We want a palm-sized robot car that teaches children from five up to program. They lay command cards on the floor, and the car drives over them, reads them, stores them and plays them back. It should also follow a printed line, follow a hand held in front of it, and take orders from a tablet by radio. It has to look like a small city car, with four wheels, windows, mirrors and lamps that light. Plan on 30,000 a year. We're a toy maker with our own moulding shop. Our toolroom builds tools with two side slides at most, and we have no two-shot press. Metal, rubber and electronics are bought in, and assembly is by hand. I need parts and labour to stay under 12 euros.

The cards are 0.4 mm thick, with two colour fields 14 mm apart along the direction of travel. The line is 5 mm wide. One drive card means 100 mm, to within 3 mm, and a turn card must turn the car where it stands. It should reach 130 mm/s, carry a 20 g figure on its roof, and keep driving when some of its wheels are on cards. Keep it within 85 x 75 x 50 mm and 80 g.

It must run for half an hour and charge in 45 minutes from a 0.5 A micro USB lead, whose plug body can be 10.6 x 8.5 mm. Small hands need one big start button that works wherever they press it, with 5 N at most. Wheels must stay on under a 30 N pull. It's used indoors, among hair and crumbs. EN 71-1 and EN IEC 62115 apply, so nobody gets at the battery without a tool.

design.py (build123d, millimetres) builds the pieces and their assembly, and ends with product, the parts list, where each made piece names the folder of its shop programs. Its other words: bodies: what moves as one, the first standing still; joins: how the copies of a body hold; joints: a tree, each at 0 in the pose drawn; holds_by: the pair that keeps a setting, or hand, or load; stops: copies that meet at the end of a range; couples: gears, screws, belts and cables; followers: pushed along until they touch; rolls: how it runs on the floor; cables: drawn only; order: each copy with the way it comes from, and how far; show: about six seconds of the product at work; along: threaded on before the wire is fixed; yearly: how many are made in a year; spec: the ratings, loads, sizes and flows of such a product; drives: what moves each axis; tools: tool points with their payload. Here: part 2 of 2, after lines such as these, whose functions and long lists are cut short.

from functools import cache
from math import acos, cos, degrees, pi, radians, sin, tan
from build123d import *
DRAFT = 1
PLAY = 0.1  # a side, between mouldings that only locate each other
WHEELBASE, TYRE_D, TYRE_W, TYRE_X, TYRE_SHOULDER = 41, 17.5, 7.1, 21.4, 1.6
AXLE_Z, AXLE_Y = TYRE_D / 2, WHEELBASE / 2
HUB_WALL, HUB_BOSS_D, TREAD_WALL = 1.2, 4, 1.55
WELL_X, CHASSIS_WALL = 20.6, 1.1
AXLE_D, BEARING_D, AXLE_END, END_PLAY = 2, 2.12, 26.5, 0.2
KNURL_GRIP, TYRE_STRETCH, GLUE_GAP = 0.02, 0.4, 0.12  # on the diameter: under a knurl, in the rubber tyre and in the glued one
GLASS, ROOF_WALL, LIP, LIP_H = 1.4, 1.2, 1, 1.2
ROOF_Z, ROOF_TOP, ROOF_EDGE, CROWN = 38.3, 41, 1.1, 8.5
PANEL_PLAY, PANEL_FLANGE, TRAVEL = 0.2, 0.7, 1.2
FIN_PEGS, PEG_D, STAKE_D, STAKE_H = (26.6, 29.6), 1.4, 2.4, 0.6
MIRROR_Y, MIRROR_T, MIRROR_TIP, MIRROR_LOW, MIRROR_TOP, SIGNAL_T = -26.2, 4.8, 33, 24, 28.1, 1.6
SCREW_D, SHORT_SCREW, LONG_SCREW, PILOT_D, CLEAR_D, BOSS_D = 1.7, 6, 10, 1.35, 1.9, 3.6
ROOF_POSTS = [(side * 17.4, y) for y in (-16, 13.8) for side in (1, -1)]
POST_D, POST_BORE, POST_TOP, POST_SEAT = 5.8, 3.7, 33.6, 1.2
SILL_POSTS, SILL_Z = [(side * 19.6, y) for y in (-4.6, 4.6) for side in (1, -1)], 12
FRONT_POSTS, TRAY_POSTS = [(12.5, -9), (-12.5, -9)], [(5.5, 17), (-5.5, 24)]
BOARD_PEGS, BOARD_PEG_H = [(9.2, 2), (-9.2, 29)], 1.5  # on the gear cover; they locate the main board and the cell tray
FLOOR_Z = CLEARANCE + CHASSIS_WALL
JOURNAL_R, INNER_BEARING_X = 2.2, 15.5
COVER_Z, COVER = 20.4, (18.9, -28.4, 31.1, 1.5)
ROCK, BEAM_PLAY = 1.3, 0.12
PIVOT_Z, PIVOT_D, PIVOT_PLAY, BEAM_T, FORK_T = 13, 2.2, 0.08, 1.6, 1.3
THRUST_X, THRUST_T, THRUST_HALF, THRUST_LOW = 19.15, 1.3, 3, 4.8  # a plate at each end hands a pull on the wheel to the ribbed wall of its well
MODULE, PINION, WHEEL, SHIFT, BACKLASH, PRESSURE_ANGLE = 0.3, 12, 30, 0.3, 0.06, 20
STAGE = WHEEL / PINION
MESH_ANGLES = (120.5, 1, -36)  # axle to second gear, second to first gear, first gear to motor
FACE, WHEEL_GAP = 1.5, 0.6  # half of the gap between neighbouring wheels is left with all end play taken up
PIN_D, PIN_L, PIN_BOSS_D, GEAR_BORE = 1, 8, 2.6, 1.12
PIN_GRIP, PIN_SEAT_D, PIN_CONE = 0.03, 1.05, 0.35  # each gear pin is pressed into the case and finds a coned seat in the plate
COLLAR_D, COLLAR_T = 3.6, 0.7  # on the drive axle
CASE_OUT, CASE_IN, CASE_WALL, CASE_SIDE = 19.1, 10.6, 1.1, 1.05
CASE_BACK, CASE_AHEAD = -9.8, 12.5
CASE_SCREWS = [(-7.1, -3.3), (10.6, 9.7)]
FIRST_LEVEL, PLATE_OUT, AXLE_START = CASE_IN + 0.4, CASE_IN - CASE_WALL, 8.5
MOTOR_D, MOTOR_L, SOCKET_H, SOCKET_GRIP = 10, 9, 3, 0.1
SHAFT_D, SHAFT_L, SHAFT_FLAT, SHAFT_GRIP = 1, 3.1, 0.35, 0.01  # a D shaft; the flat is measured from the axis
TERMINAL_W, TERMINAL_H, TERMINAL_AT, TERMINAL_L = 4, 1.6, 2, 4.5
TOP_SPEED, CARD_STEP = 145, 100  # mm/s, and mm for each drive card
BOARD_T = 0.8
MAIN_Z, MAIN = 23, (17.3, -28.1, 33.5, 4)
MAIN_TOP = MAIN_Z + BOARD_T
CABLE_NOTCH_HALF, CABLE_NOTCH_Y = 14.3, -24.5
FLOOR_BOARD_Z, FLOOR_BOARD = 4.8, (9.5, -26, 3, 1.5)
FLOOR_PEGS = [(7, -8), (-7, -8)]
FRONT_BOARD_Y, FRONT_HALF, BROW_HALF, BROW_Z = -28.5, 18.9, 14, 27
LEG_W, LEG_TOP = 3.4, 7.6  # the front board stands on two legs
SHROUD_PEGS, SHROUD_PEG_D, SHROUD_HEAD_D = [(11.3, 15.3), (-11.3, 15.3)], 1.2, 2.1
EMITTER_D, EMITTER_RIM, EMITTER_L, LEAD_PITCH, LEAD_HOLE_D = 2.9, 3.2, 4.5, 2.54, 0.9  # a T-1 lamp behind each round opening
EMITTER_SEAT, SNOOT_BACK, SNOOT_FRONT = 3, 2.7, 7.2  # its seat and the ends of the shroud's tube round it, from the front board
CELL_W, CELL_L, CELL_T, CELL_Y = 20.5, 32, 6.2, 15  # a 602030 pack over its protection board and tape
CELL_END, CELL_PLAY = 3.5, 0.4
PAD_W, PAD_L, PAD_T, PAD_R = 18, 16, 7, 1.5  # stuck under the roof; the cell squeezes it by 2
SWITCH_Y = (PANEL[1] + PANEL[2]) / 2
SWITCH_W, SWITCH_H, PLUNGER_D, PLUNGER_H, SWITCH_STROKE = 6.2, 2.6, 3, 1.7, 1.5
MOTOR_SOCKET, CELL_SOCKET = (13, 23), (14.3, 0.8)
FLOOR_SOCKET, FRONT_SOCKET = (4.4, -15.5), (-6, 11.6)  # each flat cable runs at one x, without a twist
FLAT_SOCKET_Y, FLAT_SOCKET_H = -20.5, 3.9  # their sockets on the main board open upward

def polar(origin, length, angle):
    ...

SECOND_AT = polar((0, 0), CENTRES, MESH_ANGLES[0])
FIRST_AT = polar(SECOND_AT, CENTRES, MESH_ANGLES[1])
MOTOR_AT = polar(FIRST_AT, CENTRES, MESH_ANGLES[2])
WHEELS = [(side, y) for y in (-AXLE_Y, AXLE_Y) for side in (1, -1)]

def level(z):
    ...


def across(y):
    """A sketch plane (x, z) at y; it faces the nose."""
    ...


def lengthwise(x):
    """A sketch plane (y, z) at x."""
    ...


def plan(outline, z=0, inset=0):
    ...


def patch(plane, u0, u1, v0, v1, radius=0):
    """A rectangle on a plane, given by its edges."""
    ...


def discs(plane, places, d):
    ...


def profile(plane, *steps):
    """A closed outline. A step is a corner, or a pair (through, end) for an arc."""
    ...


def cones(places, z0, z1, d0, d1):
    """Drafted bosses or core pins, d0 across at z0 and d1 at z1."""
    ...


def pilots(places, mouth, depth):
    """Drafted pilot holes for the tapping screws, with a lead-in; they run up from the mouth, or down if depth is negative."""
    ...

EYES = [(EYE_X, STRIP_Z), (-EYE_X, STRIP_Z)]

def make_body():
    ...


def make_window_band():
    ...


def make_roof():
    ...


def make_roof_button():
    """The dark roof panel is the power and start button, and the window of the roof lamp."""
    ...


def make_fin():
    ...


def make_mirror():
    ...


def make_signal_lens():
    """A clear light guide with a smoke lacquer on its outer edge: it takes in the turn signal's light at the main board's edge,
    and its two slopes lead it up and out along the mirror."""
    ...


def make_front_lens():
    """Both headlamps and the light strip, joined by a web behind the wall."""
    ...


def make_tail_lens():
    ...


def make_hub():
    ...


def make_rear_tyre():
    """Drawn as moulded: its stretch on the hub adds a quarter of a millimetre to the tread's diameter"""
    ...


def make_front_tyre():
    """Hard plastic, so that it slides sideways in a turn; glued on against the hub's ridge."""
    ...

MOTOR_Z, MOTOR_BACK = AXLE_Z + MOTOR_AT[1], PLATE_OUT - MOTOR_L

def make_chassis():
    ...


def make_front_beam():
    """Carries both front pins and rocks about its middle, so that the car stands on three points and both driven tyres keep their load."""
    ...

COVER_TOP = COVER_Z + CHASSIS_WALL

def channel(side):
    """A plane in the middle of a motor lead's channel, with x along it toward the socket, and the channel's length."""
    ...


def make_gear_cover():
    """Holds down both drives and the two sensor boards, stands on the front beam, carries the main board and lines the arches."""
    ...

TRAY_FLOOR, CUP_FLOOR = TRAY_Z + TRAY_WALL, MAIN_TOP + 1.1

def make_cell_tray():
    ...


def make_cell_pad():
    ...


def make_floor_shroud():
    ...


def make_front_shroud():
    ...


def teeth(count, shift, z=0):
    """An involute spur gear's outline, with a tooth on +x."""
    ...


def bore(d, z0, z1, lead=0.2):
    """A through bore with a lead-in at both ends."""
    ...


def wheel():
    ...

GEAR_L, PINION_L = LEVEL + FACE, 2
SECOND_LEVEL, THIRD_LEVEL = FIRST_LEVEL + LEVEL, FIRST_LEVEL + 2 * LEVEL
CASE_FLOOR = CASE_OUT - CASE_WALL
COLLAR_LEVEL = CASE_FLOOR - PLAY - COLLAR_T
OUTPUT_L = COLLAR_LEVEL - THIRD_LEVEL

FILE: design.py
GEAR_PINS = [(SECOND_AT, SECOND_LEVEL, CASE_FLOOR + 0.4), (FIRST_AT, FIRST_LEVEL, CASE_FLOOR - 0.6)]  # place, its gear's level, and its end in the case


def make_motor_pinion():
    with BuildPart() as d_bore:
        add(bore(SHAFT_D - SHAFT_GRIP, 0, PINION_L, 0.15))
        split(bisect_by=lengthwise(SHAFT_FLAT), keep=Keep.BOTTOM)
    with BuildPart() as gear:
        extrude(teeth(PINION, SHIFT), PINION_L)
        add(d_bore.part, mode=Mode.SUBTRACT)
    return gear.part


def make_compound_gear():
    with BuildPart() as gear:
        add(wheel())
        extrude(teeth(PINION, SHIFT, FACE), GEAR_L - FACE)
        add(bore(GEAR_BORE, 0, GEAR_L, 0.15), mode=Mode.SUBTRACT)
    return gear.part


def make_output_gear():
    with BuildPart() as gear:
        add(wheel())
        extrude(discs(level(FACE), [(0, 0)], HUB_BOSS_D), OUTPUT_L - FACE)
        add(bore(AXLE_D - KNURL_GRIP, 0, OUTPUT_L), mode=Mode.SUBTRACT)
    return gear.part


def case_outline(z, inset=0):
    with BuildSketch(level(z)) as outline:
        with Locations((CASE_BACK + inset, FLOOR_Z - AXLE_Z + inset)):
            Rectangle(CASE_AHEAD - CASE_BACK - 2 * inset, COVER_Z - FLOOR_Z - 2 * inset, align=Align.MIN)
        for (u, w), radius in (((-1, -1), 2.7), ((1, -1), 5), ((1, 1), 1.9), ((-1, 1), 5)):
            fillet(max(outline.vertices(), key=lambda corner: u * corner.X + w * corner.Y), radius - inset)
    return outline.sketch


def make_gear_case():
    with BuildPart() as room:
        extrude(case_outline(CASE_IN, CASE_SIDE), CASE_FLOOR - CASE_IN, taper=0.6)
        for u, w in CASE_SCREWS:  # screw bosses fill two corners
            way = 1 if u > 0 else -1
            extrude(patch(level(CASE_FLOOR), u - way * 1.8, u + way * 4, w - way * 1.8, w + way * 4, 1.8), CASE_IN - CASE_FLOOR, taper=0.6, mode=Mode.SUBTRACT)
    with BuildPart() as case:
        extrude(case_outline(CASE_IN), CASE_OUT - CASE_IN, taper=0.6)
        extrude(discs(level(CASE_OUT), [(0, 0)], 2 * JOURNAL_R), WELL_X - CASE_OUT)
        add(room.part, mode=Mode.SUBTRACT)
        for at, gear_level, pin_end in GEAR_PINS:
            mouth = gear_level + GEAR_L + PLAY
            add(cones([at], mouth, CASE_FLOOR, PIN_BOSS_D, PIN_BOSS_D + 0.08))
            extrude(discs(level(mouth), [at], PIN_D - PIN_GRIP), pin_end - mouth, mode=Mode.SUBTRACT)
            add(cones([at], mouth, mouth + 0.2, PIN_D + 0.3, PIN_D - PIN_GRIP), mode=Mode.SUBTRACT)
        add(cones([MOTOR_AT], PLATE_OUT + SHAFT_L + 0.3, CASE_FLOOR, 1.6, 1.8))  # keeps the pinion on its shaft
        add(pilots(CASE_SCREWS, CASE_IN, SHORT_SCREW), mode=Mode.SUBTRACT)
        add(bore(BEARING_D, CASE_FLOOR, WELL_X, 0.3), mode=Mode.SUBTRACT)
    return case.part


def make_motor_plate():
    low, high, side = FLOOR_Z - AXLE_Z, COVER_Z - AXLE_Z, CASE_SIDE + PLAY / 2
    mouth = PLATE_OUT - SOCKET_H
    with BuildPart() as plate:
        extrude(case_outline(PLATE_OUT), CASE_WALL)
        extrude(discs(level(mouth), [MOTOR_AT], MOTOR_D + 2), SOCKET_H + CASE_WALL)
        extrude(discs(level(AXLE_START), [(0, 0)], 5.2), PLATE_OUT - AXLE_START)
        for at, gear_level, pin_end in GEAR_PINS:
            floor, top = pin_end - PIN_L - 2 * PLAY, gear_level - PLAY
            extrude(discs(level(floor - 0.9), [at], PIN_BOSS_D), top - floor + 0.9)
            extrude(discs(level(floor), [at], PIN_SEAT_D), top - floor, mode=Mode.SUBTRACT)
            add(cones([at], top - 1.5 * PIN_CONE, top, PIN_SEAT_D, PIN_SEAT_D + 2 * PIN_CONE), mode=Mode.SUBTRACT)
        # Ribs locate the plate in the case, clear of all teeth; three are tall, and enter before the pins do
        extrude(patch(level(CASE_IN), -4.6, -2.4, high - side - 1, high - side), 0.9)
        for rib in ((-3, 4, low + side, low + side + 1.1), (CASE_BACK + side, CASE_BACK + side + 1.1, -1, 1.2), (CASE_AHEAD - side - 1.1, CASE_AHEAD - side, 5.2, 7.4)):
            extrude(patch(level(CASE_IN), *rib), 3.2, taper=DRAFT)
        chamfer(plate.edges().group_by(Axis.Z)[-1], 0.3)
        extrude(discs(level(mouth), [MOTOR_AT], MOTOR_D - SOCKET_GRIP), SOCKET_H, mode=Mode.SUBTRACT)
        extrude(discs(level(mouth), [MOTOR_AT], MOTOR_D + 0.5), 0.3, taper=45, mode=Mode.SUBTRACT)
        key = TERMINAL_W / 2 + PLAY / 2  # the motor's terminal block keys it
        extrude(patch(level(mouth), MOTOR_AT[0] - key, MOTOR_AT[0] + key, MOTOR_AT[1], MOTOR_AT[1] + 7), SOCKET_H, mode=Mode.SUBTRACT)
        extrude(discs(level(PLATE_OUT), [MOTOR_AT], 4.8), CASE_WALL, mode=Mode.SUBTRACT)
        extrude(discs(level(PLATE_OUT), CASE_SCREWS, CLEAR_D), CASE_WALL, mode=Mode.SUBTRACT)
        add(bore(BEARING_D, AXLE_START, CASE_IN, 0.3), mode=Mode.SUBTRACT)
    return plate.part


DRIVE_AXLE_L, FRONT_PIN_X = AXLE_END - AXLE_START, INNER_BEARING_X - PLAY
FRONT_PIN_L, PIN_HEAD_D, PIN_HEAD_H, POINT = AXLE_END - FRONT_PIN_X, 3.6, 1, 0.3
HUB_KNURL = (AXLE_END - 4.5, AXLE_END - 0.6)  # from the car's middle
GEAR_KNURL = (THIRD_LEVEL, COLLAR_LEVEL - 0.2)


def make_drive_axle():
    """The output gear is pressed up to its collar, which bears on the case when the wheel is pulled. Knurled under gear and hub; drawn smooth"""
    with BuildPart() as axle:
        extrude(discs(Plane.XY, [(0, 0)], AXLE_D), DRIVE_AXLE_L)
        chamfer(axle.edges().filter_by(GeomType.CIRCLE), POINT)
        extrude(discs(level(COLLAR_LEVEL - AXLE_START), [(0, 0)], COLLAR_D), COLLAR_T)
    return axle.part


def make_front_pin():
    """Its head keeps it in the front beam. Knurled under the hub; drawn smooth"""
    with BuildPart() as pin:
        extrude(discs(Plane.XY, [(0, 0)], PIN_HEAD_D), -PIN_HEAD_H)
        extrude(discs(Plane.XY, [(0, 0)], AXLE_D), FRONT_PIN_L)
        rims = pin.edges().filter_by(GeomType.CIRCLE).sort_by(Axis.Z)
        chamfer([rims[0], rims[-1]], POINT)
    return pin.part


# ---- Bare boards

BOARD_HOLE_D = 2


def make_main_board():
    with BuildSketch() as outline:
        add(plan((*MAIN[:3], 1)))
        with Locations(*[(side * MAIN[0], MAIN[2]) for side in (1, -1)]):  # clears the cabin's rear corners
            Rectangle(MAIN[3], MAIN[3], rotation=45, mode=Mode.SUBTRACT)
        with Locations((0, MAIN[1])):
            RectangleRounded(2 * CABLE_NOTCH_HALF, 2 * (CABLE_NOTCH_Y - MAIN[1]), 1, mode=Mode.SUBTRACT)
        with Locations(*ROOF_POSTS):
            RectangleRounded(POST_D + 0.6, POST_D + 0.6, 1, mode=Mode.SUBTRACT)
        with Locations(*FRONT_POSTS, *TRAY_POSTS):
            Circle(BOARD_HOLE_D / 2, mode=Mode.SUBTRACT)
        with Locations(*BOARD_PEGS):
            Circle((PEG_D + PLAY) / 2, mode=Mode.SUBTRACT)
    with BuildPart() as board:
        extrude(outline.sketch, BOARD_T)
    return board.part


def make_floor_board():
    with BuildPart() as board:
        extrude(plan(FLOOR_BOARD), BOARD_T)
        extrude(discs(Plane.XY, FLOOR_PEGS, PEG_D + 0.1), BOARD_T, mode=Mode.SUBTRACT)
    return board.part


def make_front_board():
    """Its x and y are the car's x and z. The gear cover bears on its shoulders."""
    with BuildSketch() as outline:
        add(patch(Plane.XY, -FRONT_HALF, FRONT_HALF, FLOOR_Z, COVER_Z))
        add(patch(Plane.XY, -BROW_HALF, BROW_HALF, COVER_Z, BROW_Z))
        fillet([corner for corner in outline.vertices() if not (abs(corner.X) > BROW_HALF + 1 and corner.Y > FLOOR_Z + 1)], 0.5)
        add(patch(Plane.XY, LEG_W - FRONT_HALF, FRONT_HALF - LEG_W, 0, LEG_TOP, 1), mode=Mode.SUBTRACT)
        with Locations(*SHROUD_PEGS):
            Circle(SHROUD_PEG_D / 2 + PLAY, mode=Mode.SUBTRACT)
        with Locations(*[(x, z + way * LEAD_PITCH / 2) for x, z in EYES for way in (1, -1)]):
            Circle(LEAD_HOLE_D / 2, mode=Mode.SUBTRACT)
    with BuildPart() as board:
        extrude(outline.sketch, BOARD_T)
    return board.part


# ---- Bought parts

def make_motor():
    with BuildPart() as motor:
        extrude(discs(Plane.XY, [(0, 0)], MOTOR_D), -MOTOR_L)
        chamfer(motor.edges().filter_by(GeomType.CIRCLE), 0.3)
        extrude(discs(Plane.XY, [(0, 0)], 3), 0.6)
        extrude(patch(level(-TERMINAL_AT), -TERMINAL_W / 2, TERMINAL_W / 2, MOTOR_D / 2 - 1, MOTOR_D / 2 + TERMINAL_H), -TERMINAL_L)
        extrude(discs(level(0.6), [(0, 0)], SHAFT_D + 0.04), -MOTOR_L, mode=Mode.SUBTRACT)
        extrude(discs(level(-1.5), [(0, 0)], 4.6), 3 - MOTOR_L, mode=Mode.SUBTRACT)
    return motor.part


def make_rotor():
    with BuildPart() as rotor:
        extrude(discs(level(SHAFT_L), [(0, 0)], SHAFT_D), 0.7 - SHAFT_L - MOTOR_L)
        extrude(discs(level(-1.55), [(0, 0)], 4.2), 3.1 - MOTOR_L)
        extrude(patch(level(SHAFT_L), SHAFT_FLAT, SHAFT_D, -SHAFT_D, SHAFT_D), -PINION_L, mode=Mode.SUBTRACT)
    return rotor.part


def make_gear_pin():
    with BuildPart() as pin:
        extrude(discs(Plane.XY, [(0, 0)], PIN_D), PIN_L)
        chamfer(pin.edges().filter_by(GeomType.CIRCLE), 0.1)
    return pin.part


def make_screw(length):
    r = SCREW_D / 2
    with BuildPart() as screw:
        revolve(profile(Plane.XZ, (0, -length), (0.15, -length), (r, 1.36 - length), (r, 0), (1.6, 0), (1.6, 0.8), (1.1, 1.4), (0, 1.4)), Axis.Z)
        with BuildSketch(level(1.4)) as recess:
            Rectangle(1.8, 0.4)
            Rectangle(0.4, 1.8)
        extrude(recess.sketch, -0.8, mode=Mode.SUBTRACT)
    return screw.part


def make_cell():
    with BuildPart() as cell:
        extrude(patch(Plane.XY, -CELL_W / 2, CELL_W / 2, -CELL_L / 2, CELL_L / 2), CELL_T)
        fillet(cell.edges().filter_by(Axis.Y), 1.2)
        extrude(patch(level(CELL_T), -CELL_W / 2, CELL_W / 2, -CELL_L / 2, CELL_END - CELL_L / 2), -1.2, mode=Mode.SUBTRACT)  # protection board under the end tape
    return cell.part


def make_emitter():
    """It stands off the front board on its leads; z = 0 lies on the board."""
    r, base, tip = EMITTER_D / 2, EMITTER_SEAT, EMITTER_SEAT + EMITTER_L
    with BuildPart() as emitter:
        revolve(profile(Plane.XZ, (0, base), (EMITTER_RIM / 2, base), (EMITTER_RIM / 2, base + 1), (r, base + 1), (r, tip - r), (polar((0, tip - r), r, 45), (0, tip))), Axis.Z)
        with BuildSketch(level(base)) as leads:
            with Locations((0, LEAD_PITCH / 2), (0, -LEAD_PITCH / 2)):
                Rectangle(0.5, 0.5)
        extrude(leads.sketch, -base - BOARD_T - 0.8)
    return emitter.part


def make_switch():
    with BuildPart() as switch:
        extrude(patch(Plane.XY, -SWITCH_W / 2, SWITCH_W / 2, -SWITCH_W / 2, SWITCH_W / 2, 0.3), SWITCH_H)
        extrude(discs(level(SWITCH_H), [(0, 0)], PLUNGER_D + 0.06), -0.7 - SWITCH_STROKE, mode=Mode.SUBTRACT)
    return switch.part


def make_plunger():
    with BuildPart() as plunger:
        extrude(discs(level(SWITCH_H - 0.7), [(0, 0)], PLUNGER_D), 0.7 + PLUNGER_H)
    return plunger.part


# ---- Places

def axle_frame(side, y):
    return Location(Plane((0, y, AXLE_Z), (0, side, 0), (side, 0, 0)))


def in_drive(side, at, z, turn=0):
    return axle_frame(side, AXLE_Y) * Pos(*at, z) * Rot(Z=turn)


def meshed(wheel_turn, line):
    """The turn at which a pinion meshes with a wheel that lies back along the line of centres."""
    return line + 180 + 180 / PINION - (wheel_turn - line) * STAGE


SIDES = (1, -1)  # left, right
SECOND_TURN = meshed(0, MESH_ANGLES[0])
FIRST_TURN = meshed(SECOND_TURN, MESH_ANGLES[1])
MOTOR_TURN = meshed(FIRST_TURN, MESH_ANGLES[2])
UNDER = Rot(X=180)

if __name__ == "__main__":
    mirror_piece, signal_lens, hub, rear_tyre, front_tyre = make_mirror(), make_signal_lens(), make_hub(), make_rear_tyre(), make_front_tyre()
    gear_case, motor_plate, motor, rotor, gear_pin = make_gear_case(), make_motor_plate(), make_motor(), make_rotor(), make_gear_pin()
    pinion, compound_gear, output_gear, drive_axle, front_pin = make_motor_pinion(), make_compound_gear(), make_output_gear(), make_drive_axle(), make_front_pin()
    short_screw, long_screw, emitter = make_screw(SHORT_SCREW), make_screw(LONG_SCREW), make_emitter()
    assembly = Compound(children=[
        Pos() * make_chassis(),  # Chassis-1
        Pos() * make_gear_cover(),  # Gear cover-1
        Pos() * make_body(),  # Body-1
        Pos() * make_window_band(),  # Window band-1
        Pos() * make_roof(),  # Roof-1
        Pos() * make_roof_button(),  # Roof button-1
        Pos() * make_fin(),  # Fin-1
        Pos() * make_front_lens(),  # Front lens-1
        Pos() * make_tail_lens(),  # Tail lens-1
        *[Pos(Y=MIRROR_Y) * Rot(Z=turn) * mirror_piece for turn in (0, 180)],  # Mirror
        *[Pos(Y=MIRROR_Y) * Rot(Z=turn) * signal_lens for turn in (0, 180)],  # Signal lens
        Pos() * make_front_beam(),  # Front beam-1
        *[axle_frame(side, y) * Pos(Z=TYRE_X) * hub for side, y in WHEELS],  # Hub
        *[axle_frame(side, -AXLE_Y) * Pos(Z=TYRE_X) * front_tyre for side in SIDES],  # Front tyre
        *[axle_frame(side, -AXLE_Y) * Pos(Z=FRONT_PIN_X) * front_pin for side in SIDES],  # Front pin
        *[in_drive(side, (0, 0), TYRE_X) * rear_tyre for side in SIDES],  # Rear tyre
        *[in_drive(side, (0, 0), AXLE_START) * drive_axle for side in SIDES],  # Drive axle
        *[in_drive(side, (0, 0), THIRD_LEVEL) * output_gear for side in SIDES],  # Output gear
        *[in_drive(side, SECOND_AT, SECOND_LEVEL, SECOND_TURN) * compound_gear for side in SIDES],  # Compound gear
        *[in_drive(side, FIRST_AT, FIRST_LEVEL, FIRST_TURN) * compound_gear for side in SIDES],  # Compound gear
        *[in_drive(side, at, end - PIN_L) * gear_pin for at, _, end in GEAR_PINS for side in SIDES],  # Gear pin
        *[in_drive(side, MOTOR_AT, PLATE_OUT + SHAFT_L - PINION_L, MOTOR_TURN) * pinion for side in SIDES],  # Motor pinion
        *[in_drive(side, MOTOR_AT, PLATE_OUT) * motor for side in SIDES],  # Motor
        *[in_drive(side, MOTOR_AT, PLATE_OUT, MOTOR_TURN) * rotor for side in SIDES],  # Rotor
        *[in_drive(side, (0, 0), 0) * gear_case for side in SIDES],  # Gear case
        *[in_drive(side, (0, 0), 0) * motor_plate for side in SIDES],  # Motor plate
        Pos(Z=FLOOR_Z) * make_floor_shroud(),  # Floor shroud-1
        Pos(Z=FLOOR_BOARD_Z) * make_floor_board(),  # Floor board-1
        across(FRONT_BOARD_Y + BOARD_T).location * make_front_board(),  # Front board-1
        *[across(FRONT_BOARD_Y).location * Pos(*eye) * emitter for eye in EYES],  # Emitter
        across(FRONT_BOARD_Y).location * make_front_shroud(),  # Front shroud-1
        Pos(Z=MAIN_Z) * make_main_board(),  # Main board-1
        Pos(0, SWITCH_Y, MAIN_TOP) * make_switch(),  # Tact switch-1
        Pos(0, SWITCH_Y, MAIN_TOP) * make_plunger(),  # Switch plunger-1
        Pos() * make_cell_tray(),  # Cell tray-1
        Pos(0, CELL_Y, ROOF_TOP - ROOF_WALL - PAD_T) * make_cell_pad(),  # Cell pad-1
        Pos(0, CELL_Y, TRAY_FLOOR) * make_cell(),  # Cell-1
        *[in_drive(side, at, PLATE_OUT) * UNDER * short_screw for side in SIDES for at in CASE_SCREWS],  # Short screw
        *[Pos(x, y, POST_TOP - POST_SEAT) * UNDER * short_screw for x, y in ROOF_POSTS],  # Short screw
        *[Pos(x, y, SILL_Z - CHASSIS_WALL) * UNDER * short_screw for x, y in SILL_POSTS],  # Short screw
        *[Pos(x, y, MAIN_TOP) * long_screw for x, y in FRONT_POSTS],  # Long screw
        *[Pos(x, y, CUP_FLOOR) * long_screw for x, y in TRAY_POSTS],  # Long screw
    ])


# ---- Product

def made(name, material, finish, **more):
    return name, {"folder": name.lower().replace(" ", "_"), "material": material, "finish": finish, **more}


def copies(name, *numbers):
    return [f"{name}-{number}" for number in numbers]


def put(names, way, travel):
    return {"put": [names] if isinstance(names, str) else names, "from": way, "travel": travel}


def hinge(name, side, y, at=(0, 0), x=WELL_X, on="frame"):
    return {"name": name, "type": "hinge", "on": on, "moves": name, "at": [side * x, y + side * at[0], AXLE_Z + at[1]], "axis": [1, 0, 0]}


def cable(d, finish, *stations):
    return {"d": d, "finish": finish, "through": [["frame", list(point), list(way)] for point, way in stations]}


WHITE, BLACK, SMOKED, RED = "white plastic", "#1c1c1c plastic", "#202022 plastic", "#8c2626 plastic"
STEPPER = "PM stepper motor 10 x 9, two-phase, 20 steps, 3.7 V, 40 ohm, 0.45 mN m, with lead and 1.0 plug"
TACT = "tact switch with soft actuator 6.2 x 6.2 x 4.3, 4.5 N, makes at 0.7 of 1.5 mm, 32 V 50 mA"
UP, DOWN, AHEAD, ASTERN = (0, 0, 1), (0, 0, -1), (0, -1, 0), (0, 1, 0)
HANDS = [(1, "left", 1), (2, "right", -1)]
RUNNING_TORQUE, PULL_OUT_TORQUE, STAGE_EFFICIENCY = 0.0002, 0.00045, 0.9  # N m at the motor
GEARING = (STAGE * STAGE_EFFICIENCY) ** 3
SOCKET_Z, GAP_Z = MAIN_TOP + 1.5, (COVER_TOP + MAIN_Z) / 2
RISER_Y, STIFFENER = CABLE_NOTCH_Y - 2.1, 3  # a flat cable's stiff end stands so far out of its socket


def drive_steps(n, side):
    inward = (-side, 0, 0)
    return [
        {"group": f"axle {n}", "steps": [{"put": [f"Drive axle-{n}"]}, put(f"Output gear-{n}", inward, 10)]},
        {"group": f"motor {n}", "steps": [{"put": [f"Motor-{n}", f"Rotor-{n}"]}, put(f"Motor pinion-{n}", (side, 0, 0), 4)]},
        {"group": f"drive {n}", "steps": [
            {"put": [f"Gear case-{n}"]}, put(copies("Gear pin", n, n + 2), inward, 10), put(f"@axle {n}", inward, 18),
            put(f"Compound gear-{n}", inward, 10), put(f"Compound gear-{n + 2}", inward, 10), put(f"Motor plate-{n}", inward, 6),
            put(copies("Short screw", 2 * n - 1, 2 * n), inward, 10), put(f"@motor {n}", inward, 8), put(f"@wheel {n + 2}", (side, 0, 0), 9)]}]


def motor_wire(side, way, colour):
    """One of a motor's four wires: along its channel in the gear cover, and round the main board's edge into the socket."""
    x, y, plug_y = MOTOR_SOCKET[0], AXLE_Y + side * MOTOR_AT[0] + 0.6 * way, MOTOR_SOCKET[1] + way
    out, back, (plane, length) = (side, 0, 0), (-side, 0, 0), channel(side)
    laid = [([round(v, 2) for v in plane.from_local_coords((u, side * 0.6 * way, 0.6))], [round(v, 2) for v in plane.x_dir]) for u in (1 - length / 2, length / 2 - 2.5)]
    return cable(0.5, f"{colour} plastic", ((side * (PLATE_OUT - TERMINAL_AT - 3), y, MOTOR_Z + MOTOR_D / 2 + TERMINAL_H), UP), *laid,
                 ((side * 17.6, plug_y, GAP_Z), out), ((side * 19.3, plug_y, (GAP_Z + SOCKET_Z) / 2), UP), ((side * 17.6, plug_y, SOCKET_Z), back), ((side * (x + 2), plug_y, SOCKET_Z), back))


def cell_wire(way, colour):
    """From the side of the protection board, over the tray's rim and down into the socket."""
    x, y = CELL_SOCKET[0], CELL_SOCKET[1] + way
    return cable(0.8, f"{colour} plastic", ((CELL_W / 2, y, TRAY_FLOOR + 4.2), (1, 0, 0)), ((x, y, MAIN_TOP + 5), DOWN), ((x, y, MAIN_TOP + 2), DOWN))


def flat_cable(x, *start):
    """Eight ways at 0.5 pitch: up through the main board's notch, over in a free loop, and straight down into its socket."""
    radius, straight = (FLAT_SOCKET_Y - RISER_Y) / 2, MAIN_TOP + FLAT_SOCKET_H + STIFFENER
    return cable(0.3, WHITE, *start, ((x, RISER_Y, MAIN_Z), UP), ((x, RISER_Y, straight), UP), ((x, RISER_Y + radius, straight + radius), ASTERN),
                 ((x, FLAT_SOCKET_Y, straight), DOWN), ((x, FLAT_SOCKET_Y, MAIN_TOP + 1.5), DOWN))


product = {
    "name": "Coding robot car",
    "yearly": 30000,
    "pieces": dict([
        made("Chassis", "ABS", BLACK), made("Gear cover", "ABS", BLACK), made("Body", "ABS", WHITE), made("Window band", "PC", SMOKED),
        made("Roof", "ABS", WHITE), made("Roof button", "PC", "#505053 plastic"), made("Fin", "ABS", "#303032 plastic", set=True),
        made("Front lens", "PC", RED), made("Tail lens", "PC", RED), made("Mirror", "PC", WHITE), made("Signal lens", "PC", SMOKED),
        made("Front beam", "acetal (POM)", BLACK), made("Hub", "ABS", "#5a5c5e plastic"), made("Front tyre", "ABS", BLACK), made("Rear tyre", "rubber NR", "black rubber"),
        made("Front pin", "cold-heading steel C10C", "nickel"), made("Drive axle", "cold-heading steel C10C", "nickel"),
        made("Output gear", "acetal (POM)", WHITE), made("Compound gear", "acetal (POM)", WHITE), made("Motor pinion", "acetal (POM)", WHITE),
        made("Gear case", "acetal (POM)", BLACK), made("Motor plate", "acetal (POM)", BLACK), made("Floor shroud", "ABS", BLACK), made("Front shroud", "ABS", BLACK, set=True),
        made("Cell tray", "ABS", BLACK), made("Cell pad", "foam", "grey foam"),
        made("Main board", "FR4", "green"), made("Floor board", "FR4", "green"), made("Front board", "FR4", "black"),
        ("Motor", {"bought": STEPPER, "material": "steel", "finish": "zinc steel", "grams": 3.4}),
        ("Rotor", {"bought": STEPPER, "material": "steel", "finish": "steel", "grams": 0.6}),
        ("Gear pin", {"bought": f"ISO2338 {PIN_D}x{PIN_L}"}),
        ("Short screw", {"bought": f"TAPPING {SCREW_D}x{SHORT_SCREW}"}),
        ("Long screw", {"bought": f"TAPPING {SCREW_D}x{LONG_SCREW}"}),
        ("Emitter", {"bought": "infrared LED TSAL4400, 3 mm with lens, 940 nm, 25 degrees half angle, 1.35 V 100 mA", "finish": "#b8bcc4 plastic", "grams": 0.08}),
        ("Cell", {"bought": "high-rate lithium polymer cell 602030, 3.7 V 250 mAh, rated for 2C charge and 10C discharge, with protection board, thermistor and 1.0 plug",
                  "finish": "aluminium", "grams": 6.5}),
        ("Tact switch", {"bought": TACT, "finish": "steel", "grams": 0.2}),
        ("Switch plunger", {"bought": TACT, "finish": "black plastic", "grams": 0.02}),
    ]),
    "bodies": {
        "frame": ["Chassis-1"],
        "button": ["Roof button-1"],
        "plunger": ["Switch plunger-1"],
        "front beam": ["Front beam-1"],
        **{f"{hand} {name}": parts for n, hand, side in HANDS for name, parts in (
            ("wheel", [f"Drive axle-{n}", f"Output gear-{n}", f"Hub-{n + 2}", f"Rear tyre-{n}"]),
            ("front wheel", [f"Front pin-{n}", f"Hub-{n}", f"Front tyre-{n}"]),
            ("second gear", [f"Compound gear-{n}"]), ("first gear", [f"Compound gear-{n + 2}"]), ("rotor", [f"Rotor-{n}", f"Motor pinion-{n}"]))},
    },
    "joins": [
        ["Fin-1", "Roof-1", "stake"], ["Front lens-1", "Body-1", "glue"], ["Tail lens-1", "Body-1", "glue"], ["Front shroud-1", "Front board-1", "stake"],
        ["Cell pad-1", "Roof-1", "glue"], ["Tact switch-1", "Main board-1", "solder"],
        *[join for n, hand, side in HANDS for join in (
            [f"Signal lens-{n}", f"Mirror-{n}", "glue"], [f"Mirror-{n}", "Body-1", "glue"],
            [f"Output gear-{n}", f"Drive axle-{n}", "press"], [f"Hub-{n + 2}", f"Drive axle-{n}", "press"],
            [f"Rear tyre-{n}", f"Hub-{n + 2}", "press"], [f"Hub-{n}", f"Front pin-{n}", "press"], [f"Front tyre-{n}", f"Hub-{n}", "glue"],
            [f"Motor pinion-{n}", f"Rotor-{n}", "press"], [f"Motor-{n}", f"Motor plate-{n}", "press"],
            [f"Gear pin-{n}", f"Gear case-{n}", "press"], [f"Gear pin-{n + 2}", f"Gear case-{n}", "press"], [f"Emitter-{n}", "Front board-1", "solder"])],
    ],
    "joints": [
        # The car's weight keeps the beam in its forks; its ends stop on the chassis below and the gear cover above
        {"name": "front beam", "type": "hinge", "on": "frame", "moves": "front beam", "at": [0, -AXLE_Y, PIVOT_Z], "axis": [0, 1, 0], "range": [-ROCK, ROCK], "holds_by": "load"},
        *[joint for n, hand, side in HANDS for joint in (
            hinge(f"{hand} wheel", side, AXLE_Y, x=CASE_OUT), hinge(f"{hand} front wheel", side, -AXLE_Y, x=THRUST_X - THRUST_T, on="front beam"),
            hinge(f"{hand} second gear", side, AXLE_Y, SECOND_AT, SECOND_LEVEL + 1), hinge(f"{hand} first gear", side, AXLE_Y, FIRST_AT, FIRST_LEVEL + 1),
            hinge(f"{hand} rotor", side, AXLE_Y, MOTOR_AT, PLATE_OUT))],
        {"name": "button", "type": "slide", "on": "frame", "moves": "button", "at": [0, SWITCH_Y, ROOF_Z + 1], "axis": [0, 0, -1], "range": [0, TRAVEL],
         "holds_by": ["Roof button-1", "Switch plunger-1"]},
        {"name": "switch", "type": "slide", "on": "frame", "moves": "plunger", "at": [0, SWITCH_Y, MAIN_TOP + SWITCH_H], "axis": [0, 0, -1], "range": [0, SWITCH_STROKE],
         "holds_by": ["Switch plunger-1", "Tact switch-1"]},
    ],
    "followers": [{"joint": "switch", "between": ["Switch plunger-1", "Roof button-1"], "toward": -1}],
    "stops": [{"joint": "button", "at": 0, "between": ["Roof button-1", "Roof-1"]}, {"joint": "button", "at": TRAVEL, "between": ["Roof button-1", "Main board-1"]}],
    "couples": [couple for n, hand, side in HANDS for couple in (
        {"follows": f"{hand} second gear", "drive": f"{hand} wheel", "ratio": -STAGE, "between": [f"Compound gear-{n}", f"Output gear-{n}"]},
        {"follows": f"{hand} first gear", "drive": f"{hand} second gear", "ratio": -STAGE, "between": [f"Compound gear-{n + 2}", f"Compound gear-{n}"]},
        {"follows": f"{hand} rotor", "drive": f"{hand} first gear", "ratio": -STAGE, "between": [f"Motor pinion-{n}", f"Compound gear-{n + 2}"]})],
    "drives": [{"joint": f"{hand} wheel", "by": [f"Motor-{n}", f"Rotor-{n}"], "rated": round(RUNNING_TORQUE * GEARING, 4), "peak": round(PULL_OUT_TORQUE * GEARING, 4),
                "speed": round(degrees(TOP_SPEED / AXLE_Z)), "brake": False} for n, hand, side in HANDS],
    "tools": [{"on": "Roof-1", "at": [0, 12, ROOF_TOP], "payload_kg": 0.02}],  # accessories ride on the roof
    "rolls": {"along": list(AHEAD), "wheels": [wheel for n, hand, side in HANDS for wheel in ([f"{hand} wheel", f"Rear tyre-{n}"], [f"{hand} front wheel", f"Front tyre-{n}"])]},

    #   VBAT 3.7 V from the protected cell by its three-wire lead (pin 1 minus, black; 2 thermistor, white; 3 plus, red); the roof button latches it onto VSYS, 0.5 A.
    #   +3V3, 0.1 A and 0.2 A while the emitters flash, from the regulator on VSYS: radio module, inertial chip, sensors and lamps.
    # Each motor has a DRV8835 on VSYS and a four-wire lead (pins 1 and 2 phase A, red and blue; 3 and 4 phase B, yellow and black): 93 mA a phase, both phases to start, one while it runs, none at rest.
    # A press on the button stops the drives, and a long one lets go of the latch. If the program hangs, the module's watchdog resets it; so does
    #   a reset timer of its own when the button is held for 7.5 s. The bridges' inputs then fall low, which opens them, and the latch drops.
    # Colour and line sensors and their lamps: eight-way flat cable from the floor board to the module's I2C and analogue inputs.
    # Head lamps, infrared emitters and receivers: eight-way flat cable from the front board to the module.
    "cables": [
        *[motor_wire(side, side * (way - 1.5), colour) for side in SIDES for way, colour in enumerate(("red", "blue", "yellow", "black"))],
        *[cell_wire(1 - way, colour) for way, colour in enumerate(("black", "white", "red"))],
        flat_cable(FLOOR_SOCKET[0], ((FLOOR_SOCKET[0], FLOOR_SOCKET[1] - 2, FLOOR_BOARD_Z + BOARD_T + 0.8), AHEAD), ((FLOOR_SOCKET[0], FLOOR_BOARD[1] + 3, FLOOR_BOARD_Z + BOARD_T + 0.9), AHEAD),
                   ((FLOOR_SOCKET[0], RISER_Y, 10), UP)),
        flat_cable(FRONT_SOCKET[0], ((FRONT_SOCKET[0], FRONT_BOARD_Y + BOARD_T + 0.8, FRONT_SOCKET[1] + 2), UP)),
    ],
    # Each wheel is pressed on while an anvil can still back its axle. The shell is built upside down on its roof, so that the button lies in its collar
    # until the body's brackets shut it in. It goes on last, upright, and lifts off over the wheels.
    "order": [
        *[{"group": f"wheel {n}", "steps": [{"put": [f"Hub-{n}"]}, put(tyre_copy, (side, 0, 0), 9)]}
          for n, (tyre_copy, (side, y)) in enumerate(zip(copies("Front tyre", 1, 2) + copies("Rear tyre", 1, 2), WHEELS), 1)],
        *[step for n, hand, side in HANDS for step in drive_steps(n, side)],
        *[{"group": f"mirror {n}", "steps": [{"put": [f"Mirror-{n}"]}, put(f"Signal lens-{n}", UP, 8)]} for n, hand, side in HANDS],
        {"group": "front sensors", "steps": [{"put": ["Front board-1"]}, put("Front shroud-1", AHEAD, 4), put(copies("Emitter", 1, 2), AHEAD, 10)]},
        {"group": "front axle", "steps": [
            {"put": ["Front beam-1"]}, *[step for n, hand, side in HANDS for step in (put(f"Front pin-{n}", (-side, 0, 0), 13), put(f"@wheel {n}", (side, 0, 0), 9))]]},
        {"group": "controller", "steps": [{"put": ["Main board-1"]}, put(["Tact switch-1", "Switch plunger-1"], UP, 4)]},
        {"group": "body", "steps": [{"put": ["Body-1"]}, put("Front lens-1", ASTERN, 6), put("Tail lens-1", AHEAD, 5), put("@mirror 1", UP, 8), put("@mirror 2", UP, 8)]},
        {"group": "shell", "steps": [
            {"put": ["Roof-1"]}, put("Fin-1", UP, 6), put("Roof button-1", DOWN, 18), put("Cell pad-1", DOWN, 10),
            put("Window band-1", DOWN, 15), put("@body", DOWN, 18), put(copies("Short screw", 5, 6, 7, 8), DOWN, 34)]},
        {"put": ["Chassis-1"]},
        put("Floor shroud-1", UP, 20), put("Floor board-1", UP, 20), put("@front axle", UP, 20), put("@front sensors", UP, 20), put("@drive 1", UP, 20), put("@drive 2", UP, 20),
        put("Gear cover-1", UP, 24), put("@controller", UP, 10), put("Cell tray-1", UP, 10), put(copies("Long screw", 1, 2, 3, 4), UP, 18),
        put("Cell-1", UP, 8), put("@shell", UP, 35), put(copies("Short screw", 9, 10, 11, 12), DOWN, 18),
    ],
    "show": [
        {"move": {"button": TRAVEL}, "seconds": 0.3}, {"move": {"button": 0}, "seconds": 0.3}, {"light": True, "seconds": 0.4},
        {"move": {"roll": CARD_STEP}, "seconds": 1.1}, {"move": {"roll": 2 * CARD_STEP}, "seconds": 1.1}, {"move": {"roll": 0}, "seconds": 2.2},
        {"move": {"button": TRAVEL}, "seconds": 0.3}, {"move": {"button": 0}, "seconds": 0.3},
    ],
    "spec": {"size": [76, 65, 45], "grams": 69, "volts": 3.7, "watts": 1.7, "run_hours": 0.5},
}
